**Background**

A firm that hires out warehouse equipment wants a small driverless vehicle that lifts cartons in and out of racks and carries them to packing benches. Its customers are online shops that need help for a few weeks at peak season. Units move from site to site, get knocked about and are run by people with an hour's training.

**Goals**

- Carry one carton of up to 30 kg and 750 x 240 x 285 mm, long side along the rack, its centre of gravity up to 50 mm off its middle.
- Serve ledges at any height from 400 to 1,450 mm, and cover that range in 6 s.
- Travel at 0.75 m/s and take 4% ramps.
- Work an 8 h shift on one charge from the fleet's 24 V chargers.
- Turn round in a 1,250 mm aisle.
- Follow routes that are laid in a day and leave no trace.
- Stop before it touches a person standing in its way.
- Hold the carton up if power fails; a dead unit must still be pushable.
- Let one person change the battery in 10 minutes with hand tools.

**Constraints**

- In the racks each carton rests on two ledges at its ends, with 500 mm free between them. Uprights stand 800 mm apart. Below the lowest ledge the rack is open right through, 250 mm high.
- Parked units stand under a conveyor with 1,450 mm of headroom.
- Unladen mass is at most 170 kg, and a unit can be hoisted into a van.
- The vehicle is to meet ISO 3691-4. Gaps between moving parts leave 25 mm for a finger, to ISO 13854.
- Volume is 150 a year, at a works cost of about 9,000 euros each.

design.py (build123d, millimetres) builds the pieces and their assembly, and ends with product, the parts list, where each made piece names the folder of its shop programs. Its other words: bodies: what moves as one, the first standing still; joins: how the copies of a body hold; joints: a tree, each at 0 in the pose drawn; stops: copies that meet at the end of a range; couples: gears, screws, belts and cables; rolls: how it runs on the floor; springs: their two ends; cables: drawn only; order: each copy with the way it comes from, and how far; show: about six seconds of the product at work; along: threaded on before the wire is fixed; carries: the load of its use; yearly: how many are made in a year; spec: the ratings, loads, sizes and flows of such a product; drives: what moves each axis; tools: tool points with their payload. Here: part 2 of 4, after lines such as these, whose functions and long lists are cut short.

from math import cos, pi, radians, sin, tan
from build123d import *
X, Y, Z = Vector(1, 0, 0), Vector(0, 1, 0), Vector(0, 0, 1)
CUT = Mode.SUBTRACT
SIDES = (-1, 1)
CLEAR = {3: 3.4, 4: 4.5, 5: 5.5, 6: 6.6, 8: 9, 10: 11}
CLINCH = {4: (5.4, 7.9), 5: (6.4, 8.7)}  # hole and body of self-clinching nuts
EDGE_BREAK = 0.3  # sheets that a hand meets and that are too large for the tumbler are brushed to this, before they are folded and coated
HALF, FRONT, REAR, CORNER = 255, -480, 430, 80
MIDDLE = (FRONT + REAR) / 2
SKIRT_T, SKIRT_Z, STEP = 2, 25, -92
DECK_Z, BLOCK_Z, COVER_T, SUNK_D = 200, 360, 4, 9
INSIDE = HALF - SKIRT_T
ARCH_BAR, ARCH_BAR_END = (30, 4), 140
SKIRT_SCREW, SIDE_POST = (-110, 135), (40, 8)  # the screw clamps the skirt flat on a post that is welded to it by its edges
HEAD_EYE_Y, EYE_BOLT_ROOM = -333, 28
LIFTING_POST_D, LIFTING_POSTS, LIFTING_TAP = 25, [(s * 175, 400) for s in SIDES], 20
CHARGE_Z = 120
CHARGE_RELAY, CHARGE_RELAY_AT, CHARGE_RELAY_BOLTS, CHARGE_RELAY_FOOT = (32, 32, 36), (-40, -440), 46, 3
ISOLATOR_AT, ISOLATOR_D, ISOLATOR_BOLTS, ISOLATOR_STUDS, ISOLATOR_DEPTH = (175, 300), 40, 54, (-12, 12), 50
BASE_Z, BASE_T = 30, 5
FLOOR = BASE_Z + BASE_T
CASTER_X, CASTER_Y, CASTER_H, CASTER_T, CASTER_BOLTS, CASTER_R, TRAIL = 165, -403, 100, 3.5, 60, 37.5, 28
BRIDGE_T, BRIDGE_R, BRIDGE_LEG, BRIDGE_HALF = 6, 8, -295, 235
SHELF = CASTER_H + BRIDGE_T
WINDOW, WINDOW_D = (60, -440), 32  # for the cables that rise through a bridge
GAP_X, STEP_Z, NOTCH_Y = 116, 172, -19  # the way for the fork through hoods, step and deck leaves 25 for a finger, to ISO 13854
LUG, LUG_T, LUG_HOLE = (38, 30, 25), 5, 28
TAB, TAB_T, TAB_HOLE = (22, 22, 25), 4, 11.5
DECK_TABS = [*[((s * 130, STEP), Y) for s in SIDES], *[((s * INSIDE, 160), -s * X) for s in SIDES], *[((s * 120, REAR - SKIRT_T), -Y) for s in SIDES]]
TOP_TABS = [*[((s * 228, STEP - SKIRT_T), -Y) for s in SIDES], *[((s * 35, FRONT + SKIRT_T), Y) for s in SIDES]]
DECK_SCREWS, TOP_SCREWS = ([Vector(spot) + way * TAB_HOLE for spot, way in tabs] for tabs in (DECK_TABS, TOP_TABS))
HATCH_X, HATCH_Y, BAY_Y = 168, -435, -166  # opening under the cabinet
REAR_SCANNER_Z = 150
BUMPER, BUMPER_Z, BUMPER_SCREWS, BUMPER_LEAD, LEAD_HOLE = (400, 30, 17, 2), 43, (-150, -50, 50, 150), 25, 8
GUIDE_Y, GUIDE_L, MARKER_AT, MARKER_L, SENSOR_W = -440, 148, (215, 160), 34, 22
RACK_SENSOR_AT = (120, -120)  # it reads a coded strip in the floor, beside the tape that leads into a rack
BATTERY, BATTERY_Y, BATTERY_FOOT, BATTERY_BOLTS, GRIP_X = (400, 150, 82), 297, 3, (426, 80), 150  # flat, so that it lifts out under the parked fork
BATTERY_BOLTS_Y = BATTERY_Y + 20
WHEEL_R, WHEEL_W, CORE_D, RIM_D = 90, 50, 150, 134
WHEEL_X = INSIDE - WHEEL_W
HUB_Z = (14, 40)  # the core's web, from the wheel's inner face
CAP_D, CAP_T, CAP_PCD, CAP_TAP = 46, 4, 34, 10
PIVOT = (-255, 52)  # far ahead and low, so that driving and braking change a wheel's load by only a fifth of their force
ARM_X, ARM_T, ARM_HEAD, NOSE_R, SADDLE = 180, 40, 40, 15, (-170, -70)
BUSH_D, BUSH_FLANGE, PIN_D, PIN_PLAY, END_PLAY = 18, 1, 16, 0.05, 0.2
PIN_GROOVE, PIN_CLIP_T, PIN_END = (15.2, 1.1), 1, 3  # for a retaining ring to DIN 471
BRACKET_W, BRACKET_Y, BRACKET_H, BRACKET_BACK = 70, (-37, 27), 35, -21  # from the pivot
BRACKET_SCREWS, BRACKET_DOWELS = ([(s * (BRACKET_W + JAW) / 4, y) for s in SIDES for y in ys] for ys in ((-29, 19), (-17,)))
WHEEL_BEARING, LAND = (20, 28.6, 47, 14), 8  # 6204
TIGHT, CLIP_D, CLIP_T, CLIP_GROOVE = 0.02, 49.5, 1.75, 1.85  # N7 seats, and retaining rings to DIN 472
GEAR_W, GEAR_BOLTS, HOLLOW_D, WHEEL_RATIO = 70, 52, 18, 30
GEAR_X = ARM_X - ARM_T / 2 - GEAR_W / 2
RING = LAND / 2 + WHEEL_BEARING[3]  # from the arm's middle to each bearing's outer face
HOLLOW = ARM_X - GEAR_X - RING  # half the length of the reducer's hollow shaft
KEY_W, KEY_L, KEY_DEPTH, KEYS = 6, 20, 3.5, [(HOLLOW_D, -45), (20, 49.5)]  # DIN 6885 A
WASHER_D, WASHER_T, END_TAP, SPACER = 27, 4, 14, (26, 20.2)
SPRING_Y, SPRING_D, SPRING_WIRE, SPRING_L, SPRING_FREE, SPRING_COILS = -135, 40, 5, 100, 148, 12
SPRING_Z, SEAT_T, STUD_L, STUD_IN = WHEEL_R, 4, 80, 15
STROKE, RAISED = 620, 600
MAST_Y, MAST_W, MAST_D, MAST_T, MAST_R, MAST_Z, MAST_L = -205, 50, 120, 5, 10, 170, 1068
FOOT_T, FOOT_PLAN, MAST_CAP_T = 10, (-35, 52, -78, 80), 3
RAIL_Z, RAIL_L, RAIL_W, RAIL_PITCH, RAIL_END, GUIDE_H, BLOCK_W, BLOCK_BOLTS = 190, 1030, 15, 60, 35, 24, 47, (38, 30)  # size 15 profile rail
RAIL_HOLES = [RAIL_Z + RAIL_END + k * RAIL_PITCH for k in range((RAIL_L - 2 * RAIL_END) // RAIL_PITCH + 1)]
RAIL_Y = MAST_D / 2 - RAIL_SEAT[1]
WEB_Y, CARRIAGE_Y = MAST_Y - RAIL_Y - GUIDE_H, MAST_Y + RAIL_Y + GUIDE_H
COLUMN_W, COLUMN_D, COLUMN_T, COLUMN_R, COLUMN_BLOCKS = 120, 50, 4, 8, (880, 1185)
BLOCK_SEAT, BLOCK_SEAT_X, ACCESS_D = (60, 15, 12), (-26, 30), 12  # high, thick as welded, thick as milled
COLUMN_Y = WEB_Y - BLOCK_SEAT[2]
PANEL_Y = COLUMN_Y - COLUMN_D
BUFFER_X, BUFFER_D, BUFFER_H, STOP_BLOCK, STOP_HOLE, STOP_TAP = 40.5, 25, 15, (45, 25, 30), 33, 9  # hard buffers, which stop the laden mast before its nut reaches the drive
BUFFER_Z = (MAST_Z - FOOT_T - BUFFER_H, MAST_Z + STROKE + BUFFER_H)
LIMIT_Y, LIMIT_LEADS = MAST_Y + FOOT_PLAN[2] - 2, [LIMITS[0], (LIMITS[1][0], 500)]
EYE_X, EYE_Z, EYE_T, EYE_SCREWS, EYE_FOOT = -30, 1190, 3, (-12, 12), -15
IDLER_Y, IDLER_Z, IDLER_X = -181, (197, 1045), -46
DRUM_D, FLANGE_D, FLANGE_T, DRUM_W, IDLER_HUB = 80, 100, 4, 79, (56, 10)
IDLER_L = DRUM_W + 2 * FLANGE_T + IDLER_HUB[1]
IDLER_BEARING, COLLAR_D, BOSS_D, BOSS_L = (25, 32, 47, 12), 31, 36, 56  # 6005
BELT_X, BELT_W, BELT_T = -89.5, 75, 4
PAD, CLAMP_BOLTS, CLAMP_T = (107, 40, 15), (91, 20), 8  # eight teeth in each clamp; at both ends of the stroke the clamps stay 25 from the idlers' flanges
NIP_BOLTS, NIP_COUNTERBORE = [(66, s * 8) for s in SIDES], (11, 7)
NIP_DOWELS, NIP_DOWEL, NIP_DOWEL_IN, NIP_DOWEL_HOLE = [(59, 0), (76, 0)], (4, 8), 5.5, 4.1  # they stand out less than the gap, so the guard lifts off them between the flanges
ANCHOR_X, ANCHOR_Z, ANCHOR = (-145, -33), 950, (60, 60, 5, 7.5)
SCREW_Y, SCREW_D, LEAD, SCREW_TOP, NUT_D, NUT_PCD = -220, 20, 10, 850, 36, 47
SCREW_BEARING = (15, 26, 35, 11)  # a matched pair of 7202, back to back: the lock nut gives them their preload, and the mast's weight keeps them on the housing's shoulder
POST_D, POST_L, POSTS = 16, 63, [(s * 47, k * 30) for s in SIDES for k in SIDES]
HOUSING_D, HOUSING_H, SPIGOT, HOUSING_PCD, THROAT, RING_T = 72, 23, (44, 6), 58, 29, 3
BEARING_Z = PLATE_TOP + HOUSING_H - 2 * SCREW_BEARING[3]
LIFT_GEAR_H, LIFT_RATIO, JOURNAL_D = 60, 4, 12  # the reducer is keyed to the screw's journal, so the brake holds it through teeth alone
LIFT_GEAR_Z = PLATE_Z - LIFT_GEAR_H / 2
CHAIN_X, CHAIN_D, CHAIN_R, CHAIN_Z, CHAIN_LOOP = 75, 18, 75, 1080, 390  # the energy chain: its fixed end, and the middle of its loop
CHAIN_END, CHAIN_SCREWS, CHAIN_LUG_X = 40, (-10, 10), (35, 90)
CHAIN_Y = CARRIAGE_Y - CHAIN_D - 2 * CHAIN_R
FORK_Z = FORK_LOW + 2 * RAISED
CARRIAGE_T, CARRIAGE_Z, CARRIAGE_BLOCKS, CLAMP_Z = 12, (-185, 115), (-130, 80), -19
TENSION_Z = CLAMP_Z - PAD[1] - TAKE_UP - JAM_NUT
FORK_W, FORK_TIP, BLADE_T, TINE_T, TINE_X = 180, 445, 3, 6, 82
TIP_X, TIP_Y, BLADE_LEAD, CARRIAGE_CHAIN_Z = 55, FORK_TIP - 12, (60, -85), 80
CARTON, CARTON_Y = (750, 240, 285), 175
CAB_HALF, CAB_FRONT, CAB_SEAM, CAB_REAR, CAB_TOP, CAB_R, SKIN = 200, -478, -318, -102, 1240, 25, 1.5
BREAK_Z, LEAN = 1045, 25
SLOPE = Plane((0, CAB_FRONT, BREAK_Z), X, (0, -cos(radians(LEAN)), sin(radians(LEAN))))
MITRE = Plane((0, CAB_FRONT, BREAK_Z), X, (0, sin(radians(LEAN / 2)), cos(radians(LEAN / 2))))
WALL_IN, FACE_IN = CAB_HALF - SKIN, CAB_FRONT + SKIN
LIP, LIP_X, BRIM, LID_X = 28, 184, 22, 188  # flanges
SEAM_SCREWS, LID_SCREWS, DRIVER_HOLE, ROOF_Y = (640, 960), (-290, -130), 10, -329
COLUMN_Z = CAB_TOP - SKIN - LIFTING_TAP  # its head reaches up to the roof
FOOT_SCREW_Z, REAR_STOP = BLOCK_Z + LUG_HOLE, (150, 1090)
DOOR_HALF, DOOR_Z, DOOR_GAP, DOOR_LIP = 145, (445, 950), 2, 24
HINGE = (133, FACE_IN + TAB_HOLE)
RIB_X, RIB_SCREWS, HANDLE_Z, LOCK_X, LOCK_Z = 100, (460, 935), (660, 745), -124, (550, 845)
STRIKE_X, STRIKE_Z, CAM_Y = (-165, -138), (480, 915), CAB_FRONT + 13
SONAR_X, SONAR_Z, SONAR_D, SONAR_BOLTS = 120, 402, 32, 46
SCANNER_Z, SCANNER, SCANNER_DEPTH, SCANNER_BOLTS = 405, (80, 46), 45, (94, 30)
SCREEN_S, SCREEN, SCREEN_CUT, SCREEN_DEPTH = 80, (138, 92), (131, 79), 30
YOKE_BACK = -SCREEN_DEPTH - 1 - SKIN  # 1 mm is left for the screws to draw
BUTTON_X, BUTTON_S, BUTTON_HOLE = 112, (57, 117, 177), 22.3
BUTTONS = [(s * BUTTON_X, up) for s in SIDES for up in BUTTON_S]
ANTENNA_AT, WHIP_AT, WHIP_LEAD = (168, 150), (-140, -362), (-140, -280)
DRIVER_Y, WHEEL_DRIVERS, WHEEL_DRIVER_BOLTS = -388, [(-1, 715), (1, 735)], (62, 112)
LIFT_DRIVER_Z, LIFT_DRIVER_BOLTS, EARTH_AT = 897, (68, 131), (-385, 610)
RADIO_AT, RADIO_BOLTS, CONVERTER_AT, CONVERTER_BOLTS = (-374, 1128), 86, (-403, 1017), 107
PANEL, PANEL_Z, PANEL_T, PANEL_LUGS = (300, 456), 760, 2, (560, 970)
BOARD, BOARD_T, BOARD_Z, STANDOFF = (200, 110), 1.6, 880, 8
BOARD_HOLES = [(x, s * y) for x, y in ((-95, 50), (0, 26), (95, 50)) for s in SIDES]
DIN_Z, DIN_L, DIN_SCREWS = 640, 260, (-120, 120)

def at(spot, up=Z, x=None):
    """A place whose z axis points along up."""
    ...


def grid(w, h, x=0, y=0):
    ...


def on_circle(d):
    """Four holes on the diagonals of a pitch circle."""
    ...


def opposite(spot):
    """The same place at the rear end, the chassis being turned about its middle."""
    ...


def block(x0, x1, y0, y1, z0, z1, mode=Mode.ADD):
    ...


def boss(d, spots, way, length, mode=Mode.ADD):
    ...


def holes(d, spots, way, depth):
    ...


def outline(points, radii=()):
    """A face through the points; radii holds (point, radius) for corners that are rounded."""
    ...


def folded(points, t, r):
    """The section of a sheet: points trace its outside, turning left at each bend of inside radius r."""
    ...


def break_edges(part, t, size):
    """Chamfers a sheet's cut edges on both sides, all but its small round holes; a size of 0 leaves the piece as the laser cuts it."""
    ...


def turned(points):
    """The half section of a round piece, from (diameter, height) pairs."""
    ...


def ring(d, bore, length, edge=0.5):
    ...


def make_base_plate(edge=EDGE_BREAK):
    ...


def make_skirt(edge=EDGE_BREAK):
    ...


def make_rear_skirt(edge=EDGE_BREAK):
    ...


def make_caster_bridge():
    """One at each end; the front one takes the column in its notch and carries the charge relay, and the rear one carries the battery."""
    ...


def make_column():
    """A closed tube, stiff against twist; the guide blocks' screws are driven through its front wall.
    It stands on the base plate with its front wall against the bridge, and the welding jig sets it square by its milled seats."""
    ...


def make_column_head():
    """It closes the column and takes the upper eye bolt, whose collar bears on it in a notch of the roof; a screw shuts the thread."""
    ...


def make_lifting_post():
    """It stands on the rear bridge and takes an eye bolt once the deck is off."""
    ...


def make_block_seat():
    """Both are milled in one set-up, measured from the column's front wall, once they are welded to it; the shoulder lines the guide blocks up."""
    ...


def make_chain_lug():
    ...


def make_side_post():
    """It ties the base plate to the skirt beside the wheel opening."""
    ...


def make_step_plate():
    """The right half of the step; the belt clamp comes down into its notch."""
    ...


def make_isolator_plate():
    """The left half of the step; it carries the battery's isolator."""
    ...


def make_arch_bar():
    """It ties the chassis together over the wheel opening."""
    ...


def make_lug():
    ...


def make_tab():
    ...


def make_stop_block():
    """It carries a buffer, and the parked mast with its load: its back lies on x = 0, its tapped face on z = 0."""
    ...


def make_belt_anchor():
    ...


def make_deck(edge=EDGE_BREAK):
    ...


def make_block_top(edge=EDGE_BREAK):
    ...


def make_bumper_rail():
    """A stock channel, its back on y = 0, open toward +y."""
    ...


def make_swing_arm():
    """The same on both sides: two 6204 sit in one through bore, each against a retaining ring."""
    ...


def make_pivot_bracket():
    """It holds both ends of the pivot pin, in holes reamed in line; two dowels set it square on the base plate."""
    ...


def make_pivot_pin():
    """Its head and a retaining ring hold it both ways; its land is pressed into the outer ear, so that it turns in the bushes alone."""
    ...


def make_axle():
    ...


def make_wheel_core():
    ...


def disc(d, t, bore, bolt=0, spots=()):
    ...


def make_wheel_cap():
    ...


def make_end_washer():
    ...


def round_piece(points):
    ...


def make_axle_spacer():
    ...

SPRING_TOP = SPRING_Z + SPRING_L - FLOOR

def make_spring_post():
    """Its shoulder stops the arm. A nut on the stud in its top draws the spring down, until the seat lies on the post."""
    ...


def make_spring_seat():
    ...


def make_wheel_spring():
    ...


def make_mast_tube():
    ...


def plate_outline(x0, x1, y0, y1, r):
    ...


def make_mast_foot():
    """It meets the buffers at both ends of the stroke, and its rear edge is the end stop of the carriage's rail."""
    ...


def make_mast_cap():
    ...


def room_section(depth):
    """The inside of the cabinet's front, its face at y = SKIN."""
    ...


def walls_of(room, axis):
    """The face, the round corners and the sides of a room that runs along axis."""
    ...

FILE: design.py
def make_console(edge=EDGE_BREAK):
    with BuildPart() as room:
        extrude(Plane(SLOPE.origin - SLOPE.y_dir * 150, X, SLOPE.y_dir) * room_section(250), 450)
        split(bisect_by=MITRE, keep=Keep.TOP)
        split(bisect_by=Plane.XY.offset(CAB_TOP), keep=Keep.BOTTOM)
        block(-HALF, HALF, CAB_SEAM, 0, 0, CAB_TOP + 1, CUT)
    with BuildPart() as p:
        thicken(walls_of(room, SLOPE.y_dir), SKIN)
        with BuildSketch(SLOPE):
            with Locations((0, SCREEN_S)):
                RectangleRounded(*SCREEN_CUT, 1)
            with Locations(*BUTTONS):
                Circle(BUTTON_HOLE / 2)
            with Locations(ANTENNA_AT):
                Circle(3.2)
        extrude(amount=-SKIN, mode=CUT)
        holes(CLEAR[4], CONSOLE_SCREWS, -X, SKIN)
        break_edges(p, SKIN, edge)
    return p.part


def make_roof(edge=EDGE_BREAK):
    brow = CAB_FRONT + (CAB_TOP - BREAK_Z) * tan(radians(LEAN)) + SKIN / cos(radians(LEAN))
    corners = [(-WALL_IN, brow), (WALL_IN, brow), (WALL_IN, CAB_SEAM), (-WALL_IN, CAB_SEAM)]
    with BuildPart() as p:
        extrude(outline(corners, [(c, CAB_R + 1) for c in corners[:2]]), SKIN)
        with BuildSketch():
            with Locations((0, CAB_SEAM)):
                SlotCenterToCenter(2 * (CAB_SEAM - HEAD_EYE_Y), EYE_BOLT_ROOM, rotation=90)
        extrude(amount=SKIN, mode=CUT)
        holes(CLEAR[5], ROOF_SCREWS, Z, SKIN)
        break_edges(p, SKIN, edge)
    return p.part


def make_door(edge=EDGE_BREAK):
    """Its face lies on y = 0; the two flanges take the pivots."""
    with BuildPart() as p:
        extrude(Plane.YZ * folded([(DOOR_LIP, DOOR_Z[1]), (0, DOOR_Z[1]), (0, DOOR_Z[0]), (DOOR_LIP, DOOR_Z[0])], SKIN, SKIN), DOOR_HALF, both=True)
        holes(5.3, [(HINGE[0], HINGE[1] - CAB_FRONT, DOOR_Z[0])], Z, DOOR_Z[1] - DOOR_Z[0])
        holes(CLEAR[3], [(s * RIB_X, 0, z) for s in SIDES for z in RIB_SCREWS], Y, SKIN)
        holes(CLEAR[4], [(0, 0, z) for z in HANDLE_Z], Y, SKIN)
        holes(12.2, [(LOCK_X, 0, z) for z in LOCK_Z], Y, SKIN)
        break_edges(p, SKIN, edge)
    return p.part


def make_door_rib():
    half = (RIB_SCREWS[1] - RIB_SCREWS[0]) / 2
    with BuildPart() as p:
        extrude(folded([(-8, 0), (12, 0), (12, 15)], SKIN, SKIN), half + 8, both=True)
        holes(CLEAR[3], [(0, 0, s * half) for s in SIDES], Y, SKIN)
    return p.part


def make_strike():
    with BuildPart() as p:
        extrude(folded([(STRIKE_X[0], 0), (STRIKE_X[1], 0), (STRIKE_X[1], CAM_Y - FACE_IN - 0.5)], SKIN, SKIN), STRIKE_Z[1] - STRIKE_Z[0])
    return p.part


def make_lock_cam():
    with BuildPart() as p:
        with BuildSketch():
            with Locations((7.5, 0)):
                SlotCenterToCenter(15, 14)
            Rectangle(5.2, 5.2, mode=CUT)
        extrude(amount=2)
    return p.part


def hood(inner):
    """A side of the hood, its rear wall ending at x = inner. All its screws are driven from outside, the two in the seam through holes in that wall."""
    high, edge = CAB_TOP - SKIN, 3 * SKIN
    with BuildPart() as p:
        upright = folded([(CAB_HALF - LIP, CAB_SEAM), (CAB_HALF, CAB_SEAM), (CAB_HALF, CAB_REAR), (inner, CAB_REAR)], SKIN, SKIN)
        extrude(Plane.XY.offset(BLOCK_Z) * upright, high - edge - BLOCK_Z)
        brim = folded([(CAB_HALF, high - 2 * edge), (CAB_HALF, high), (CAB_HALF - BRIM, high)], SKIN, SKIN)
        extrude(Plane.XZ.offset(edge - CAB_REAR) * brim, CAB_REAR - CAB_SEAM - 2 * edge)
        holes(CLEAR[4], [(LIP_X, CAB_SEAM, z) for z in SEAM_SCREWS], Y, SKIN)
        holes(ACCESS_D, [(LIP_X, CAB_SEAM, FOOT_SCREW_Z)], Y, SKIN)
        holes(DRIVER_HOLE, [(LIP_X, CAB_REAR, z) for z in SEAM_SCREWS], -Y, SKIN)
        holes(CLEAR[5], [(LIP_X, CAB_REAR, BLOCK_Z + TAB_HOLE)], -Y, SKIN)
        holes(CLINCH[4][0], [(LID_X, y, high) for y in LID_SCREWS], -Z, SKIN)
    return p.part


def make_hood_left(edge=EDGE_BREAK):
    """The left-hand side of the vehicle is +x."""
    with BuildPart() as p:
        add(hood(GAP_X))
        holes(BUTTON_HOLE, [(REAR_STOP[0], CAB_REAR, REAR_STOP[1])], -Y, SKIN)
        break_edges(p, SKIN, edge)
    return p.part


def make_hood_right(edge=EDGE_BREAK):
    """Its rear wall keeps a finger's room from the belt clamp."""
    with BuildPart() as p:
        add(hood(HATCH_X))
        mirror(about=Plane.YZ, mode=Mode.REPLACE)
        break_edges(p, SKIN, edge)
    return p.part


def make_hood_lid(edge=EDGE_BREAK):
    """What passes through it has 25 mm of room, but for the smooth front rail."""
    side, mast, idler = BRIM - CAB_HALF, MAST_Y - MAST_D / 2 - 20, IDLER_Y - FLANGE_D / 2 - 26
    way = [(side, 0), (side, idler), (-52, idler), (-52, mast), (62, mast), (62, BAY_Y), (GAP_X, BAY_Y), (GAP_X, 0)]
    with BuildPart() as p:
        extrude(plate_outline(-CAB_HALF, CAB_HALF, CAB_SEAM + 0.5, CAB_REAR, 2), SKIN)
        extrude(outline(way, [(q, 4) for q in way[1:-1]]), SKIN, mode=CUT)
        holes(CLEAR[4], [(s * LID_X, y) for s in SIDES for y in LID_SCREWS], Z, SKIN)
        holes(LEAD_HOLE, [WHIP_LEAD], Z, SKIN)
        break_edges(p, SKIN, edge)
    return p.part


def make_screen_yoke():
    """Two screws draw it home on the touch panel's back; it springs by 1 mm, so that each foot presses on the console with 45 N."""
    w, back = SCREEN_CUT[0] / 2 + 6, YOKE_BACK
    with BuildPart() as p:
        extrude(Plane.XZ * folded([(-w, -SKIN), (-w, back), (w, back), (w, -SKIN)], SKIN, SKIN), 15, both=True)
        holes(CLEAR[4], [(s * 45, 0, back) for s in SIDES], Z, SKIN)
    return p.part


def make_panel():
    with BuildPart() as p:
        with BuildSketch():
            RectangleRounded(*PANEL, 5)
        extrude(amount=PANEL_T)
        holes(CLEAR[6], [(x, z - PANEL_Z) for x, z in PANEL_SCREWS], Z, PANEL_T)
        holes(4.2, [(x, y + BOARD_Z - PANEL_Z) for x, y in BOARD_HOLES], Z, PANEL_T)
        holes(CLINCH[4][0], [(x, DIN_Z - PANEL_Z) for x in DIN_SCREWS], Z, PANEL_T)
    return p.part


def make_controller_board():
    with BuildPart() as p:
        with BuildSketch():
            Rectangle(*BOARD)
        extrude(amount=BOARD_T)
        holes(3.2, BOARD_HOLES, Z, BOARD_T)
    return p.part


# Hole patterns that two pieces share
CASTERS = [q for s in SIDES for q in ((s * CASTER_X, CASTER_Y), opposite((-s * CASTER_X, CASTER_Y)))]
GUIDE_SCREWS = [(s * (GUIDE_L / 2 + 12), y) for y in (GUIDE_Y, opposite((0, GUIDE_Y))[1]) for s in SIDES]
MARKER_SCREWS = [(x, y + k * (MARKER_L / 2 + 12)) for x, y in (*[(s * MARKER_AT[0], MARKER_AT[1]) for s in SIDES], RACK_SENSOR_AT) for k in SIDES]
FLOOR_SCREWS = GUIDE_SCREWS + MARKER_SCREWS
CHARGE_RELAY_SCREWS, ISOLATOR_SCREWS = ([(x + s * span / 2, y) for s in SIDES] for (x, y), span in ((CHARGE_RELAY_AT, CHARGE_RELAY_BOLTS), (ISOLATOR_AT, ISOLATOR_BOLTS)))
BATTERY_SCREWS = grid(*BATTERY_BOLTS, 0, BATTERY_BOLTS_Y)
PIVOT_SCREWS, PIVOT_DOWELS = ([(s * ARM_X + x, PIVOT[0] + y) for s in SIDES for x, y in spots] for spots in (BRACKET_SCREWS, BRACKET_DOWELS))
BASE_SCREWS = PIVOT_SCREWS + [(x, SCREW_Y + y) for x, y in POSTS]
SPRING_SPOTS = [(s * ARM_X, SPRING_Y) for s in SIDES]
SEAT_SCREWS = [q for z in COLUMN_BLOCKS for q in grid(*BLOCK_BOLTS, 0, z)]
MAST_NIP_BOLTS, MAST_NIP_DOWELS = ([(-MAST_W / 2, IDLER_Y - MAST_Y + y, z - MAST_Z - s * x) for s, z in zip(SIDES, IDLER_Z) for x, y in spots] for spots in (NIP_BOLTS, NIP_DOWELS))
EYE_FEET = [(EYE_X + EYE_FOOT, EYE_Z + z) for z in EYE_SCREWS]
CARRIAGE_CHAIN_SCREWS = [(CHAIN_X, CARRIAGE_CHAIN_Z + z) for z in CHAIN_SCREWS]
TIP_SCREWS = [(s * TIP_X + x, TIP_Y) for s in SIDES for x in EYE_SCREWS]
ROOF_SCREWS = [(s * (COLUMN_W / 2 + TAB_HOLE), ROOF_Y) for s in SIDES]
REAR_FACE_SCREWS = grid(*SCANNER_BOLTS, 0, REAR_SCANNER_Z)
CARRIAGE_SCREWS = [q for z in CARRIAGE_BLOCKS for q in grid(*BLOCK_BOLTS, 0, z)]
PANEL_SCREWS = [(s * (COLUMN_W / 2 + LUG_HOLE), z) for s in SIDES for z in PANEL_LUGS]
FACE_SCREWS = grid(*SCANNER_BOLTS, 0, SCANNER_Z) + [(s * SONAR_X + k * SONAR_BOLTS / 2, SONAR_Z) for s in SIDES for k in SIDES]
CONVERTER_SCREWS, RADIO_SCREWS = ([(CAB_HALF, y, z + s * span / 2) for s in SIDES] for (y, z), span in ((CONVERTER_AT, CONVERTER_BOLTS), (RADIO_AT, RADIO_BOLTS)))
CONSOLE_SCREWS = [CONVERTER_SCREWS[1], *RADIO_SCREWS]
WALL_SCREWS = [*[(s * CAB_HALF, *q) for s, z in WHEEL_DRIVERS for q in grid(*WHEEL_DRIVER_BOLTS, DRIVER_Y, z)], *[(-CAB_HALF, *q) for q in grid(*LIFT_DRIVER_BOLTS, DRIVER_Y, LIFT_DRIVER_Z)],
               CONVERTER_SCREWS[0], (-CAB_HALF, *EARTH_AT)]


# ---------------------------------------------------------------- standard parts
KEY_AF = {3: 2.5, 4: 3, 5: 4, 6: 5, 8: 6, 10: 8}


def socket(af, z, depth):
    extrude(Plane.XY.offset(z) * Face(Wire.make_polygon([(af / 3**0.5 * cos(k * pi / 3), af / 3**0.5 * sin(k * pi / 3)) for k in range(6)])), -depth, mode=CUT)


def shank(d, length):
    return [(0, -length), (0.8 * d, -length), (d, 0.1 * d - length)]


def make_cap_screw(d, length):
    head = {3: 5.5, 4: 7, 5: 8.5, 6: 10, 8: 13}[d]
    with BuildPart() as p:
        revolve(turned([*shank(d, length), (d, 0), (head, 0), (head, 0.9 * d), (0.9 * head, d), (0, d)]), Axis.Z)
        socket(KEY_AF[d], d, 0.55 * d)
    return p.part


def make_button_screw(d, length):
    head = {3: 5.7, 4: 7.6, 5: 9.5, 6: 10.5, 8: 14, 10: 17.5}[d]
    with BuildPart() as p:
        revolve(turned([*shank(d, length), (d, 0), (head, 0), (head, 0.08 * d), (0.9 * head, 0.22 * d), (0.78 * d, 0.55 * d), (0, 0.55 * d)]), Axis.Z)
        socket(0.62 * d, 0.55 * d, 0.35 * d)
    return p.part


def make_sunk_screw(d, length):
    with BuildPart() as p:
        revolve(turned([*shank(d, length), (d, -0.62 * d), (2.24 * d, 0), (0, 0)]), Axis.Z)
        socket(0.62 * d, 0, 0.4 * d)
    return p.part


def make_shoulder_screw(shoulder, threaded):
    with BuildPart() as p:
        revolve(turned([*shank(4, shoulder + threaded), (4, -shoulder), (5, -shoulder), (5, 0), (9, 0), (9, 4), (0, 4)]), Axis.Z)
        socket(2.5, 4, 2)
    return p.part


def make_dowel(d, length):
    return round_piece([(0, 0), (0.8 * d, 0), (d, 0.1 * d), (d, length - 0.1 * d), (0.8 * d, length), (0, length)])


def make_nut(d, af, high, collar=0):
    with BuildPart() as p:
        with BuildSketch():
            RegularPolygon(af / 2, 6, major_radius=False)
        extrude(amount=high)
        if collar:
            boss(0.9 * af, [(0, 0, high)], Z, collar)
        Hole(d / 2)
    return p.part


def make_bearing_half(size, outer):
    bore, split, d, width = size
    return round_piece(ring(d, split + 0.6, width, 0.3)) if outer else disc(split, width, bore)


def make_key():
    with BuildPart() as p:
        with BuildSketch():
            SlotOverall(KEY_L, KEY_W)
        extrude(amount=KEY_W)
    return p.part


def make_bush():
    return round_piece([(PIN_D + PIN_PLAY, -11), (BUSH_D - 0.6, -11), (BUSH_D, -10.5), (BUSH_D, 0), (24, 0), (24, BUSH_FLANGE), (PIN_D + PIN_PLAY, BUSH_FLANGE)])


def make_clip():
    with BuildPart() as p:
        with BuildSketch():
            Circle(CLIP_D / 2)
            with Locations((1, 0)):
                Circle(21.2, mode=CUT)
            Rectangle(CLIP_D, 12, align=(Align.MIN, Align.CENTER), mode=CUT)
        extrude(amount=CLIP_T)
    return p.part


def make_pin_clip():
    with BuildPart() as p:
        with BuildSketch():
            with Locations((-0.4, 0)):
                Circle(PIN_GROOVE[0] / 2 + 1.8)
            Circle(PIN_GROOVE[0] / 2, mode=CUT)
            Rectangle(PIN_D, 2, align=(Align.MIN, Align.CENTER), mode=CUT)
        extrude(amount=PIN_CLIP_T)
    return p.part


def make_tube_plug():
    deep, high, wall, r = ANCHOR
    with BuildPart() as p:
        extrude(plate_outline(-deep / 2, deep / 2, -high / 2, high / 2, r), 3)
        extrude(plate_outline(wall - deep / 2, deep / 2 - wall, wall - high / 2, high / 2 - wall, r - wall), -6)
    return p.part


BAND_D = CORE_D + 4


def make_tyre():
    with BuildPart() as p:
        revolve(turned([(BAND_D, 0), (2 * WHEEL_R, 0), (2 * WHEEL_R, WHEEL_W), (BAND_D, WHEEL_W)]), Axis.Z)
        fillet([e for e in p.edges().filter_by(GeomType.CIRCLE) if e.radius > BAND_D / 2 + 1], 4)
    return p.part


# The gearmotors: x runs rearward from the hollow shaft, and z along it. Each motor is given by its face and its end.
WHEEL_MOTOR, LIFT_MOTOR, MOTOR_PLUGS, PLUG_Y, PLUG_BACK = (60, 195), (45, 180), (-10, 10), 46, 55
RELEASE_Y, RELEASE_BACK = 59, 30  # where the cable leaves the switch of a hand release
GEAR_END = WHEEL_MOTOR[0]


def make_drive_reducer():
    with BuildPart() as p:
        extrude(plate_outline(-40, GEAR_END, -40, 40, 8), GEAR_W / 2, both=True)
        boss(WHEEL_BEARING[2] - 0.05, [(0, 0, -GEAR_W / 2 - 1.8)], Z, GEAR_W + 3.6)
        Hole(14.1)
        holes(14.2, [(0, 0, 0)], X, GEAR_END)
        with Locations(*grid(GEAR_BOLTS, GEAR_BOLTS)):
            Hole(3)
    return p.part


def make_drive_output():
    with BuildPart() as p:
        Cylinder(14, 2 * HOLLOW)
        Hole(HOLLOW_D / 2)
        block(0, 11.8, -KEY_W / 2, KEY_W / 2, -HOLLOW, HOLLOW, CUT)
    return p.part


def make_stator(face, end, hand_release=False):
    with BuildPart() as p:
        with BuildSketch(Plane.YZ.offset(face)) as s:
            Rectangle(60, 60)
            chamfer(s.vertices(), 6)
        extrude(amount=end - face - 25)
        boss(56, [(end - 25, 0, 0)], X, 25)  # brake and encoder
        block(end - PLUG_BACK, end - 30, 30, PLUG_Y + 7, -18, 18)  # keyed sockets
        if hand_release:
            block(end - 18, end - 14, 0, 70, -6, 6)  # its lever
            block(end - RELEASE_BACK, end - 19, 20, RELEASE_Y + 5, -5, 5)  # the switch that the lever opens
        holes(14.2, [(face, 0, 0)], X, end - face - 20)
        holes(34, [(face + 15, 0, 0)], X, end - face - 80)
    return p.part


def make_rotor(face, end):
    with BuildPart() as p:
        boss(14, [(14.2, 0, 0)], X, end - 34.4)
        boss(33, [(face + 15.2, 0, 0)], X, end - face - 80.4)
    return p.part

def make_caster_plate():
    with BuildPart() as p:
        extrude(Plane.XY.offset(CASTER_H) * plate_outline(-40, 40, -40, 40, 8), -CASTER_T)
        revolve(turned([(0, 80), (18, 80), (18, 83), (12, 83), (12, 90), (52, 90), (52, 97), (0, 97)]), Axis.Z)
        holes(CLEAR[6], [(*q, CASTER_H) for q in grid(CASTER_BOLTS, CASTER_BOLTS)], -Z, CASTER_T)
    return p.part


def make_caster_fork():
    leg = [(-20, 84), (TRAIL - 10, CASTER_R - 9), (TRAIL + 10, CASTER_R - 9), (TRAIL + 10, 60), (20, 84)]
    with BuildPart() as p:
        for x in (-15.25, 15.25):
            extrude(Plane.YZ.offset(x) * outline(leg, [(q, 8) for q in leg[1:3]]), 1.25, both=True)
        boss(52, [(0, 0, 83.1)], Z, 6.85)
        holes(12.1, [(0, 0, 80)], Z, 10)
        boss(10, [(-18, TRAIL, CASTER_R)], X, 36)
    return p.part


def make_caster_wheel():
    r = 2 * CASTER_R
    return round_piece([(10.1, -13.8), (20, -13.8), (20, -12.5), (r - 6, -12.5), (r, -9), (r, 9), (r - 6, 12.5), (20, 12.5), (20, 13.8), (10.1, 13.8)])


def make_floor_sensor(length):
    with BuildPart() as p:
        extrude(plate_outline(-length / 2 - 20, length / 2 + 20, -14, 14, 4), -3)
        block(-length / 2, length / 2, -SENSOR_W / 2, SENSOR_W / 2, 0, 20)
        holes(CLEAR[4], [(s * (length / 2 + 12), 0) for s in SIDES], -Z, 3)
    return p.part


def make_safety_edge():
    length, high, deep, wall = BUMPER
    with BuildPart() as p:
        nose = [(deep, -high / 2), (45, -high / 2), (45, high / 2), (deep, high / 2)]
        extrude(Plane.YZ * outline(nose, [(q, 12) for q in nose[1:3]]), length / 2, both=True)
        block(-length / 2, length / 2, wall, deep, wall - high / 2, high / 2 - wall)
        block(-length / 2, length / 2, wall, wall + 4, -5, 5, CUT)
    return p.part


POLES, POLE_Z = (-20, 20), 150


def make_battery():
    """A cased pack with a foot at each end, a keyed socket in front and two sunk grips on top."""
    wide, long, high = BATTERY
    bolts_y, top = BATTERY_BOLTS_Y - BATTERY_Y, BATTERY_FOOT + high
    with BuildPart() as p:
        with BuildSketch(Plane.XY.offset(BATTERY_FOOT)):
            RectangleRounded(wide, long, 5)
        extrude(amount=high)
        for s in SIDES:
            block(s * (wide / 2 - 1), s * (wide / 2 + 24), bolts_y - 50, bolts_y + 50, 0, BATTERY_FOOT)
            block(s * (wide / 2 - 1), s * (wide / 2 + 2), bolts_y - 50, bolts_y + 50, 0, 30)
            block(s * GRIP_X - 15, s * GRIP_X + 15, -50, 50, top - 20, top, CUT)
        block(POLES[0] - 12, POLES[1] + 12, -long / 2 - 6, 0, POLE_Z - SHELF - 12, POLE_Z - SHELF + 12)
        holes(CLEAR[5], grid(*BATTERY_BOLTS, 0, bolts_y), Z, BATTERY_FOOT)
    return p.part


ISOLATOR_TAP = 8


def make_isolator():
    """Its knob looks through the wall along +z, and takes a padlock when it is off; its flange and two studs lie behind z = 0."""
    with BuildPart() as p:
        extrude(plate_outline(-33, 33, -25, 25, 5), -10)
        boss(44, [(0, 0)], -Z, ISOLATOR_DEPTH - 15)
        boss(8, [(0, y) for y in ISOLATOR_STUDS], -Z, ISOLATOR_DEPTH)
        boss(ISOLATOR_D, [(0, 0)], Z, 6)
        extrude(plate_outline(-5, 5, -18, 18, 4), 22)
        holes(6, [(-5, 10, 15)], X, 10)
        holes(4, [(s * ISOLATOR_BOLTS / 2, 0) for s in SIDES], -Z, ISOLATOR_TAP)
    return p.part


def make_charge_relay():
    with BuildPart() as p:
        extrude(plate_outline(-CHARGE_RELAY_BOLTS / 2 - 7, CHARGE_RELAY_BOLTS / 2 + 7, -10, 10, 4), CHARGE_RELAY_FOOT)
        Box(*CHARGE_RELAY, align=(Align.CENTER, Align.CENTER, Align.MIN))
        holes(CLEAR[4], [(s * CHARGE_RELAY_BOLTS / 2, 0) for s in SIDES], Z, CHARGE_RELAY_FOOT)
    return p.part


def make_chain_end():
    with BuildPart() as p:
        block(-CHAIN_D / 2 - 3, CHAIN_D / 2 + 3, -CHAIN_END / 2, CHAIN_END / 2, 0, CHAIN_D)
        block(-CHAIN_D / 2, CHAIN_D / 2, -CHAIN_END / 2, CHAIN_END / 2, 3, CHAIN_D, CUT)
        holes(CLEAR[4], [(0, y) for y in CHAIN_SCREWS], Z, 3)
    return p.part


def make_cable_bush(d, bore, length):
    return round_piece([(bore, -length), (d, -length), (d, 0), (d + 4, 0), (d + 4, 1), (bore, 1)])


CLIP_H = 5


def make_cable_clip():
    with BuildPart() as p:
        block(-6, 6, -6, 6, 0, 1.5)
        block(-4, 4, -4, 4, 0, CLIP_H + 3.5)
        holes(3.6, [(-4, 0, CLIP_H)], X, 8)
    return p.part


def make_clinch_nut(d):
    shank_d, body = CLINCH[d]
    return round_piece([(d, -0.9), (shank_d, -0.9), (shank_d, 0), (body, 0), (body, 2), (d, 2)])


def rail_section(play):
    w, waist = RAIL_W / 2 + play, 5.5 + play
    half = [(w, 0), (w, 6 - play), (waist, 8 - play), (waist, 9 - play), (w, 11 - play), (w, 15 + play)]
    return Plane.XZ * outline(half + [(-x, z) for x, z in half[::-1]])


def make_rail():
    spots = [(0, z - RAIL_Z - RAIL_L / 2, 15) for z in RAIL_HOLES]
    with BuildPart() as p:
        extrude(rail_section(0), RAIL_L / 2, both=True)
        holes(CLEAR[4], spots, -Z, 15)
        holes(7.5, spots, -Z, 5.3)
    return p.part


def make_guide_block():
    with BuildPart() as p:
        block(-17, 17, -30.7, 30.7, 4.3, GUIDE_H - 1)
        block(-BLOCK_W / 2, BLOCK_W / 2, -19.7, 19.7, GUIDE_H - 9, GUIDE_H)
        extrude(rail_section(0.03), 31, both=True, mode=CUT)
        holes(5, [(*q, GUIDE_H) for q in grid(*BLOCK_BOLTS)], -Z, 20)
    return p.part


SHOULDER = BEARING_Z - 7  # the screw's journal ends in a fine thread here
THREAD_END = BEARING_Z + 1.5  # that thread runs on under the lower bearing, so that the lock nut clamps the narrowest pair too


def make_ball_screw():
    top, end = BEARING_Z + 2 * SCREW_BEARING[3], LIFT_GEAR_Z - 18
    with BuildPart() as p:
        revolve(turned([(0, end), (JOURNAL_D - 1, end), (JOURNAL_D, end + 0.5), (JOURNAL_D, SHOULDER), (15, SHOULDER), (15, top), (SCREW_D, top), (SCREW_D, SCREW_TOP - 1), (SCREW_D - 2, SCREW_TOP), (0, SCREW_TOP)]), Axis.Z)
        block(-2, 2, 0, 7.2, end + 4, end + 40)  # its key
    return p.part


def make_ball_nut():
    with BuildPart() as p:
        with BuildSketch():
            Circle(29)
            Rectangle(44, 58, mode=Mode.INTERSECT)
        extrude(amount=-10)
        boss(NUT_D, [(0, 0)], Z, 47)
        Hole(SCREW_D / 2 + 0.05)
        holes(CLEAR[6], on_circle(NUT_PCD), -Z, 10)
    return p.part


BEVEL_WHEEL = (48, -20, 10)


def make_lift_reducer():
    with BuildPart() as p:
        extrude(plate_outline(-32, LIFT_MOTOR[0], -32, 32, 2), LIFT_GEAR_H / 2, both=True)
        boss(SPIGOT[0] - 0.04, [(0, 0, LIFT_GEAR_H / 2)], Z, 3)
        Hole(14.1)
        holes(BEVEL_WHEEL[0] + 0.2, [(0, 0, BEVEL_WHEEL[1] - 0.1)], Z, BEVEL_WHEEL[2] + 0.2)
        holes(14.2, [(0, 0, 0)], X, LIFT_MOTOR[0])
        holes(5, [(*q, LIFT_GEAR_H / 2) for q in on_circle(HOUSING_PCD)], -Z, 12)
    return p.part


def make_lift_output():
    with BuildPart() as p:
        Cylinder(14, LIFT_GEAR_H)
        boss(BEVEL_WHEEL[0], [(0, 0, BEVEL_WHEEL[1])], Z, BEVEL_WHEEL[2])
        Hole(JOURNAL_D / 2)
        block(0, 7.8, -2, 2, -LIFT_GEAR_H, LIFT_GEAR_H, CUT)
    return p.part


def make_belt(r0, r1, span, t, width):
    """A closed belt round two wheels, the second one span along x."""
    lean = (r0 - r1) / span
    way = Vector(lean, (1 - lean**2) ** 0.5)
    with BuildPart() as p:
        with BuildSketch():
            for more, mode in ((t, Mode.ADD), (0, CUT)):
                a, b = way * (r0 + more), X * span + way * (r1 + more)
                with BuildLine():
                    Line(a, b)
                    ThreePointArc(b, (span + r1 + more, 0), (b.X, -b.Y))
                    Line((b.X, -b.Y), (a.X, -a.Y))
                    ThreePointArc((a.X, -a.Y), (-r0 - more, 0), a)
                make_face(mode=mode)
        extrude(amount=width / 2, both=True)
    return p.part


def make_clamp_plate():
    """Its toothed channel takes the belt, and the lands beside it bear on the pad."""
    with BuildPart() as p:
        block(-PAD[0] / 2, PAD[0] / 2, -PAD[1] / 2, PAD[1] / 2, -BELT_T, CLAMP_T)
        block(-BELT_W / 2 - 1, BELT_W / 2 + 1, -PAD[1] / 2, PAD[1] / 2, -BELT_T, 0, CUT)
        with Locations(*grid(*CLAMP_BOLTS)):
            Hole(CLEAR[5] / 2)
    return p.part


def make_buffer():
    return round_piece([(0, -6), (6, -6), (6, 0), (BUFFER_D, 0), (BUFFER_D, BUFFER_H - 2), (BUFFER_D - 4, BUFFER_H), (0, BUFFER_H)])


def make_box_unit(w, h, deep, hole, spots, hole_depth=None, sockets=()):
    """A cased unit that lies on z = 0, with its fixing holes and the sockets on its face."""
    with BuildPart() as p:
        with BuildSketch():
            RectangleRounded(w, h, 3)
        extrude(amount=deep)
        holes(hole, spots, Z, hole_depth or deep)
        for x, y in sockets:
            block(x - 7, x + 7, y - 7, y + 7, deep, deep + 3)
    return p.part


CELL = (20, 32, 9)


def make_photocell():
    return make_box_unit(*CELL, CLEAR[3], [(0, y) for y in EYE_SCREWS])


SENSOR_FLANGE, HANDLE_TAP, YOKE_TAP = 7, 7.5, 11


def make_wall_sensor(face, flange, deep, screws, round_face=False, windows=0):
    """It looks through the wall along +z, its flange behind z = 0."""
    with BuildPart() as p:
        extrude(plate_outline(*flange, 3), -SENSOR_FLANGE)
        with BuildSketch(Plane.XY.offset(SKIN)):
            if round_face:
                Circle(face[0] / 2)
            else:
                RectangleRounded(*face, 1)
        extrude(amount=-SKIN - deep)
        if windows:
            with BuildSketch(Plane.XY.offset(SKIN)):
                with GridLocations((face[0] - 3) / windows, 1, windows, 1):
                    RectangleRounded((face[0] - 3) / windows - 3, face[1] - 6, 2)
            extrude(amount=-0.8, mode=CUT)
        holes(3, screws, -Z, SENSOR_FLANGE)
    return p.part


def make_touch_panel():
    with BuildPart() as p:
        with BuildSketch():
            RectangleRounded(*SCREEN, 3)
        extrude(amount=5)
        block(-47.5, 47.5, -27, 27, 4, 5, CUT)
        holes(4, [(0, -36, 5)], -Z, 0.5)  # its power lamp
        with BuildSketch():
            RectangleRounded(SCREEN_CUT[0] - 1, SCREEN_CUT[1] - 1, 1)
        extrude(amount=-SCREEN_DEPTH)
        holes(4, [(s * 45, 0, -SCREEN_DEPTH) for s in SIDES], Z, YOKE_TAP)
    return p.part


BUTTON_DEPTH, LEGEND_T = 42, 1.5
BARREL = [(0, -BUTTON_DEPTH), (20, -BUTTON_DEPTH), (20, -14), (22, -14), (22, 0), (29, 0)]


def make_mushroom_button(d):
    return round_piece([*BARREL, (29, 11), (22, 13), (22, 17), (d, 19), (d, 25), (0.8 * d, 28.5), (0.4 * d, 30.5), (0, 31)])


def make_sounder():
    return round_piece([*BARREL, (30, 1), (30, 17), (26, 21), (0, 21)])


def make_key_switch():
    with BuildPart() as p:
        revolve(turned([*BARREL, (29, 16), (25, 19), (0, 19)]), Axis.Z)
        block(-1.25, 1.25, -4, 4, 19, 27)
        boss(20, [(-1.25, 0, 34)], X, 2.5)
    return p.part


def make_service_socket():
    with BuildPart() as p:
        revolve(turned([*BARREL[:-1], (0, 0)]), Axis.Z)
        extrude(plate_outline(-14, 14, -14, 14, 2), 3)
        block(-6.5, 6.5, -3, 3, -7, 3, CUT)
    return p.part


def make_legend_plate():
    with BuildPart() as p:
        extrude(plate_outline(-15, 15, -36, 15, 3), LEGEND_T)
        block(-12, 12, -33, -20, 1, LEGEND_T, CUT)
        Hole(BUTTON_HOLE / 2)
    return p.part


def make_antenna():
    with BuildPart() as p:
        revolve(turned([(0, -10), (6, -10), (6, 0), (10, 0), (10, 46), (0, 46)]), Axis.Z)
        with Locations(at((5.5, 0, 40), -X)):
            Cone(5.5, 4, 150, align=(Align.CENTER, Align.CENTER, Align.MIN))
    return p.part


def make_whip():
    return round_piece([(0, 0), (22, 0), (22, 5), (8, 28), (3, 30), (3, 62), (7, 64), (7, 70), (0, 72)])


def make_lock_body():
    return round_piece([(7.1, CAB_FRONT - CAM_Y + 0.2), (12, CAB_FRONT - CAM_Y + 0.2), (12, 0), (17, 0), (17, 2), (15, 3), (7.1, 3)])


def make_lock_barrel():
    back = CAB_FRONT - CAM_Y
    with BuildPart() as p:
        revolve(turned([(0, back), (7, back), (7, 3.1), (10, 3.1), (10, 5), (0, 5)]), Axis.Z)
        block(-2.5, 2.5, -2.5, 2.5, back - 1.8, back)
        extrude(Plane.YZ * plate_outline(-11, 11, 4.5, 19, 5), 1.5, both=True)
        holes(3, [(0, 0, back - 2)], Z, 9)
    return p.part


def make_handle():
    half = (HANDLE_Z[1] - HANDLE_Z[0]) / 2
    with BuildPart() as p:
        with BuildSketch(Plane.YZ):
            with BuildLine():
                ThreePointArc((-half - 9, 0), (0, 18), (half + 9, 0))
                Line((half + 9, 0), (-half - 9, 0))
            make_face()
            with BuildLine():
                ThreePointArc((-half + 7, 0), (0, 13), (half - 7, 0))
                Line((half - 7, 0), (-half + 7, 0))
            make_face(mode=CUT)
        extrude(amount=5, both=True)
        boss(8, [(0, s * half) for s in SIDES], Z, HANDLE_TAP + 1)
        holes(4, [(0, s * half) for s in SIDES], Z, HANDLE_TAP)
    return p.part


def make_din_rail():
    """Top-hat rail 35 x 7.5 to EN 60715."""
    half = [(13.5, 0), (13.5, 6.5), (17.5, 6.5), (17.5, 7.5), (12.5, 7.5), (12.5, 1)]
    with BuildPart() as p:
        extrude(Plane.YZ * outline(half + [(-y, z) for y, z in half[::-1]]), DIN_L / 2, both=True)
        holes(CLEAR[4], [(x, 0) for x in DIN_SCREWS], Z, 1)
    return p.part


DIN_H = 80


def make_din_unit(w, deep):
    with BuildPart() as p:
        block(-w / 2, w / 2, -DIN_H / 2, DIN_H / 2, 7.5, deep - 15)
        block(-w / 2, w / 2, -22.5, 22.5, deep - 15, deep)
        for s in SIDES:
            hook = [(s * y, z) for y, z in ((17.55, 7.5), (17.55, 6.45), (17, 6.45), (18, 4), (19, 4), (19, 7.5))]
            extrude(Plane.YZ * outline(hook), w / 2, both=True)
    return p.part


def make_carton():
    with BuildPart() as p:
        Box(*CARTON, align=(Align.CENTER, Align.CENTER, Align.MIN))
        block(4 - CARTON[0] / 2, CARTON[0] / 2 - 4, 4 - CARTON[1] / 2, CARTON[1] / 2 - 4, 4, CARTON[2] - 4, CUT)
        block(-CARTON[0] / 2, CARTON[0] / 2, -1, 1, CARTON[2] - 2, CARTON[2], CUT)  # where its flaps meet
    return p.part


def make_display():
    with BuildPart() as p:
        block(-47.5, 47.5, -27, 27, 4, 4.8)
    return p.part


# ---------------------------------------------------------------- places
def copies(piece, places):
    return [place * piece for place in places]


def hub(s, out, y=0, z=WHEEL_R):
    """A place on side s that faces outward, out from the middle."""
    return at((s * out, y, z), s * X, Y)


def stub(z, out):
    """A place on an idler's axis, out from the idler's inner face."""
    return at((IDLER_X - out, IDLER_Y, z + RAISED), -X, Z)


def console(x, up, out=0):
    return SLOPE.location * Location((x, up, out))


def behind(place):
    return place * Rot(180, 0, 0)


def facing(x, y, z):
    return at((x, y, z), -Y, X)


def wall(s, y, z):
    """A place on the inside of the cabinet's side s."""
    return at((s * WALL_IN, y, z), -s * X, -s * Y)


ENDS = [Location(), Location((0, 2 * MIDDLE, 0), (0, 0, 180))]
BUMPERS = [end * Location((0, FRONT, BUMPER_Z), (0, 0, 180)) for end in ENDS]
GEARS = [at((s * GEAR_X, 0, WHEEL_R), X, Y) for s in SIDES]
LIFT_GEAR = at((0, SCREW_Y, LIFT_GEAR_Z), Z, Y)
RAILS = [at((0, MAST_Y + s * RAIL_Y, 0), s * Y, -s * X) for s in SIDES]
NIP_GUARDS = [at((-MAST_W / 2, IDLER_Y, z + RAISED), -X, -s * Z) for s, z in zip(SIDES, IDLER_Z)]
ANCHOR_Y = COLUMN_Y + ANCHOR[0] / 2
CLAMPS = [at((BELT_X, COLUMN_Y + ANCHOR[0], ANCHOR_Z), Y, X), *[facing(BELT_X, CARRIAGE_Y, FORK_Z + z) for z in (CLAMP_Z, TENSION_Z)]]
CLAMP_TOP = PAD[2] + BELT_T + CLAMP_T
LUGS = [*[at((s * COLUMN_W / 2, PANEL_Y, z), -Y, s * X) for s in SIDES for z in PANEL_LUGS], *[at((s * LIP_X, CAB_SEAM - SKIN, BLOCK_Z), Y, Z) for s in SIDES]]
STOP_BLOCKS = [at((BUFFER_X, COLUMN_Y, z), way, Y) for z, way in zip(BUFFER_Z, (Z, -Z))]
CHAIN_ENDS = [at((CHAIN_X, CHAIN_Y, CHAIN_Z), Y, X), facing(CHAIN_X, CARRIAGE_Y, FORK_Z + CARRIAGE_CHAIN_Z)]
LEAD_Y, UNDER_BLADE = CARRIAGE_Y + CARRIAGE_T / 2, FORK_Z - BLADE_T
CABLE_CLIPS = [*[at((x, LEAD_Y, FORK_Z + CARRIAGE_Z[1]), Z, X) for x in (-35, 35)], *[at((BLADE_LEAD[0], y, UNDER_BLADE), -Z, Y) for y in (0, 190, 380)]]
GROMMETS = [*[end * at((BUMPER_LEAD, FRONT + SKIRT_T, BUMPER_Z), Y) for end in ENDS], *[facing(x, PANEL_Y, z) for x, z in LIMIT_LEADS], at((*BLADE_LEAD, FORK_Z)), at((*WHIP_LEAD, CAB_TOP))]
DOOR_ENDS = [(DOOR_Z[0], Z), (DOOR_Z[1], -Z)]
TABS = [*[at((*spot, DECK_Z - COVER_T), Z, way) for spot, way in DECK_TABS], *[at(Vector(HINGE[0], FACE_IN, z) - way, way, Y) for z, way in DOOR_ENDS],
        *[at((*spot, BLOCK_Z - COVER_T), Z, way) for spot, way in TOP_TABS], *[at((s * COLUMN_W / 2, ROOF_Y, CAB_TOP - SKIN), Z, s * X) for s in SIDES],
        *[at((s * LIP_X, CAB_REAR - SKIN, BLOCK_Z), Y, Z) for s in SIDES]]
LEGENDS = [q for q in BUTTONS if q != BUTTONS[2]]
REAR_BUTTON = at((REAR_STOP[0], CAB_REAR, REAR_STOP[1]), Y, X)
SEAMS = [(s * LIP_X, z) for s in SIDES for z in SEAM_SCREWS]
LIDS = [(s * LID_X, y) for s in SIDES for y in LID_SCREWS]
FOOT_Z, NUT_SHOULDER = MAST_Z - FOOT_T + RAISED, 12
POST_TOP = FLOOR + SPRING_TOP
DRIVER_T, DRIVER_SOCKETS, SPEED_SOCKET = 32, [*grid(40, 50), (0, 0)], (0, 50)
BOARD_SCREWS = [(x, BOARD_Z + y) for x, y in BOARD_HOLES]

if __name__ == "__main__":
    assembly = Compound(children=[
        Location((0, 0, BASE_Z)) * make_base_plate(),  # Base plate-1
        Location() * make_skirt(),  # Skirt-1
        Location() * make_rear_skirt(),  # Rear skirt-1
        *copies(make_caster_bridge(), ENDS),  # Caster bridge
        Location((0, COLUMN_Y - COLUMN_D / 2, 0)) * make_column(),  # Column-1
        Location((0, COLUMN_Y - COLUMN_D / 2, COLUMN_Z)) * make_column_head(),  # Column head-1
        at((0, HEAD_EYE_Y, COLUMN_Z + LIFTING_TAP)) * make_button_screw(10, 16),  # Blanking screw-1
        *copies(make_lifting_post(), [Location((*q, SHELF)) for q in LIFTING_POSTS]),  # Lifting post
        *copies(make_block_seat(), [at((0, COLUMN_Y, z), Y, X) for z in COLUMN_BLOCKS]),  # Block seat
        at((0, COLUMN_Y, CHAIN_Z), Y, X) * make_chain_lug(),  # Chain lug-1
        *copies(make_side_post(), [Location((s * (INSIDE - SIDE_POST[1] / 2), 0, 0)) for s in SIDES]),  # Side post
        *copies(make_button_screw(10, 16), [hub(s, HALF, *SKIRT_SCREW) for s in SIDES]),  # Skirt screw
        facing(0, STEP, 0) * make_step_plate(),  # Step plate-1
        facing(0, STEP, 0) * make_isolator_plate(),  # Isolator plate-1
        at((ISOLATOR_AT[0], STEP - SKIRT_T, ISOLATOR_AT[1]), Y, X) * make_isolator(),  # Isolator-1
        *copies(make_button_screw(4, 8), [at((x, STEP, z), Y) for x, z in ISOLATOR_SCREWS]),  # Isolator screw
        *copies(make_arch_bar(), [Location((s * (INSIDE - ARCH_BAR[0] / 2), 0, DECK_Z - COVER_T)) for s in SIDES]),  # Arch bar
        *copies(make_lug(), LUGS),  # Lug
        *copies(make_stop_block(), STOP_BLOCKS),  # Stop block
        *copies(make_tab(), TABS),  # Tab
        Location((0, ANCHOR_Y, ANCHOR_Z)) * make_belt_anchor(),  # Belt anchor-1
        *copies(make_tube_plug(), [at((x, ANCHOR_Y, ANCHOR_Z), s * X, Y) for s, x in zip(SIDES, ANCHOR_X)]),  # Tube plug
        Location((0, 0, DECK_Z - COVER_T)) * make_deck(),  # Deck-1
        *copies(make_sunk_screw(4, 10), [at(q + Z * DECK_Z) for q in DECK_SCREWS]),  # Deck screw
        Location((0, 0, BLOCK_Z - COVER_T)) * make_block_top(),  # Block top-1
        *copies(make_sunk_screw(4, 10), [at(q + Z * BLOCK_Z) for q in TOP_SCREWS]),  # Top screw
        *copies(make_caster_plate(), [Location(q) for q in CASTERS]),  # Caster plate
        *copies(make_caster_fork(), [Location(q) for q in CASTERS]),  # Caster fork
        *copies(make_caster_wheel(), [at((x, y + TRAIL, CASTER_R), X) for x, y in CASTERS]),  # Caster wheel
        *copies(make_cap_screw(6, 10), [at((*q, CASTER_H - CASTER_T), -Z) for c in CASTERS for q in grid(CASTER_BOLTS, CASTER_BOLTS, *c)]),  # Caster screw
        *copies(make_floor_sensor(GUIDE_L), [end * Location((0, GUIDE_Y, BASE_Z)) for end in ENDS]),  # Guide sensor
        *copies(make_floor_sensor(MARKER_L), [at((s * MARKER_AT[0], MARKER_AT[1], BASE_Z), Z, Y) for s in SIDES]),  # Marker sensor
        at((*RACK_SENSOR_AT, BASE_Z), Z, Y) * make_floor_sensor(MARKER_L),  # Rack sensor-1
        *copies(make_button_screw(4, 8), [at((*q, BASE_Z - 3), -Z) for q in FLOOR_SCREWS]),  # Floor screw
        *copies(make_bumper_rail(), BUMPERS),  # Bumper rail
        *copies(make_clinch_nut(4), [b * at((x, -SKIRT_T, 0), -Y) for b in BUMPERS for x in BUMPER_SCREWS]),  # Bumper nut
        *copies(make_button_screw(4, 8), [b * at((x, BUMPER[3], 0), Y) for b in BUMPERS for x in BUMPER_SCREWS]),  # Bumper screw
        *copies(make_safety_edge(), BUMPERS),  # Safety edge
        facing(0, FRONT, CHARGE_Z) * round_piece([(0, -18), (16, -18), (16, 0), (19, 0), (19, 3), (13, 3), (13, -6), (0, -6)]),  # Charge socket-1
        at((0, FRONT + SKIRT_T, CHARGE_Z), Y, X) * make_nut(16, 24, 8),  # Socket nut-1
        Location((*CHARGE_RELAY_AT, SHELF)) * make_charge_relay(),  # Charge relay-1
        *copies(make_button_screw(4, 8), [at((*q, SHELF + CHARGE_RELAY_FOOT)) for q in CHARGE_RELAY_SCREWS]),  # Relay screw
        Location((0, BATTERY_Y, SHELF)) * make_battery(),  # Battery-1
        *copies(make_cap_screw(5, 8), [at((*q, SHELF + BATTERY_FOOT)) for q in BATTERY_SCREWS]),  # Battery screw
        *copies(make_cable_bush(WINDOW_D, WINDOW_D - 4, BRIDGE_T), [end * Location((*WINDOW, SHELF)) for end in ENDS]),  # Wall bush
        *copies(make_cable_bush(LEAD_HOLE, 4.5, 4), GROMMETS),  # Grommet
        *copies(make_cable_clip(), CABLE_CLIPS),  # Cable clip

        *copies(make_swing_arm(), [at((s * ARM_X, 0, WHEEL_R), X, Y) for s in SIDES]),  # Swing arm
        *copies(make_bush(), [at((s * (ARM_X + k * ARM_T / 2), *PIVOT), s * k * X) for s in SIDES for k in SIDES]),  # Bush
        *copies(make_pivot_bracket(), [Location((s * ARM_X, PIVOT[0], FLOOR)) for s in SIDES]),  # Pivot bracket
        *copies(make_pivot_pin(), [behind(hub(s, ARM_X + BRACKET_W / 2, *PIVOT)) for s in SIDES]),  # Pivot pin
        *copies(make_pin_clip(), [hub(s, ARM_X - BRACKET_W / 2 - PIN_GROOVE[1], *PIVOT) for s in SIDES]),  # Pin ring
        *copies(make_dowel(6, 16), [at((*q, BASE_Z)) for q in PIVOT_DOWELS]),  # Pivot dowel
        *copies(make_bearing_half(WHEEL_BEARING, True), [hub(s, ARM_X + z) for s in SIDES for z in (-RING, LAND / 2)]),  # Wheel outer ring
        *copies(make_bearing_half(WHEEL_BEARING, False), [hub(s, ARM_X + z) for s in SIDES for z in (-RING, LAND / 2)]),  # Wheel inner ring
        *copies(make_axle_spacer(), [hub(s, ARM_X - LAND / 2) for s in SIDES]),  # Axle spacer
        *copies(make_clip(), [hub(s, ARM_X + z) for s in SIDES for z in (-LAND / 2, LAND / 2 - CLIP_T)]),  # Retaining ring
        *copies(make_axle(), [hub(s, ARM_X) for s in SIDES]),  # Axle
        *copies(make_key(), [at((s * (ARM_X + z), d / 2 - KEY_DEPTH, WHEEL_R), Y, X) for s in SIDES for d, z in KEYS]),  # Key
        *copies(make_drive_reducer(), GEARS),  # Drive reducer
        *copies(make_drive_output(), GEARS),  # Drive output
        *copies(make_stator(*WHEEL_MOTOR, hand_release=True), GEARS),  # Drive stator
        *copies(make_rotor(*WHEEL_MOTOR), GEARS),  # Drive rotor
        *copies(make_cap_screw(6, 60), [hub(s, ARM_X + ARM_T / 2, *q) for s in SIDES for q in grid(GEAR_BOLTS, GEAR_BOLTS, 0, WHEEL_R)]),  # Reducer screw
        *copies(make_end_washer(), [behind(hub(s, GEAR_X - HOLLOW)) for s in SIDES]),  # End washer

        *copies(make_button_screw(8, 16), [*[behind(hub(s, GEAR_X - HOLLOW - WASHER_T)) for s in SIDES], *[stub(z, IDLER_L + WASHER_T) for z in IDLER_Z],
                                           *[behind(stub(z, IDLER_X - BOSS_L / 2 - WASHER_T)) for z in IDLER_Z], *[hub(s, WHEEL_X + HUB_Z[1] + CAP_T) for s in SIDES]]),  # End screw
        *copies(make_wheel_core(), [hub(s, WHEEL_X) for s in SIDES]),  # Wheel core
        *copies(make_tyre(), [hub(s, WHEEL_X) for s in SIDES]),  # Tyre
        *copies(disc(BAND_D, WHEEL_W, CORE_D + 0.1), [hub(s, WHEEL_X) for s in SIDES]),  # Tyre band
        *copies(make_wheel_cap(), [hub(s, WHEEL_X + HUB_Z[1]) for s in SIDES]),  # Wheel cap
        *copies(make_button_screw(4, 12), [hub(s, WHEEL_X + HUB_Z[1] + CAP_T, y, WHEEL_R + z) for s in SIDES for y, z in on_circle(CAP_PCD)]),  # Cap screw
        *copies(make_wheel_spring(), [Location((*q, SPRING_Z)) for q in SPRING_SPOTS]),  # Wheel spring
        *copies(make_spring_post(), [Location((*q, FLOOR)) for q in SPRING_SPOTS]),  # Spring post
        *copies(make_button_screw(8, 16), [at((*q, BASE_Z), -Z) for q in SPRING_SPOTS]),  # Spring screw
        *copies(round_piece([*shank(10, STUD_L), (10, 0), (0, 0)]), [Location((*q, POST_TOP + STUD_L - STUD_IN)) for q in SPRING_SPOTS]),  # Spring stud
        *copies(make_spring_seat(), [Location((*q, POST_TOP)) for q in SPRING_SPOTS]),  # Spring seat
        *copies(make_nut(10, 16, 8.4, 3), [Location((*q, POST_TOP + SEAT_T)) for q in SPRING_SPOTS]),  # Spring nut
        *copies(round_piece([(0, -5), (16.8, -5), (20, 0), (0, 0)]), [at((s * ARM_X, 0, FLOOR), -Z) for s in SIDES]),  # Arm pad
        *copies(make_button_screw(6, 16), [at((*q, BASE_Z), -Z) for q in BASE_SCREWS]),  # Base screw

        Location((0, MAST_Y, MAST_Z + RAISED)) * make_mast_tube(),  # Mast tube-1
        Location((0, MAST_Y, FOOT_Z)) * make_mast_foot(),  # Mast foot-1
        Location((0, MAST_Y, MAST_Z + MAST_L + RAISED)) * make_mast_cap(),  # Mast cap-1
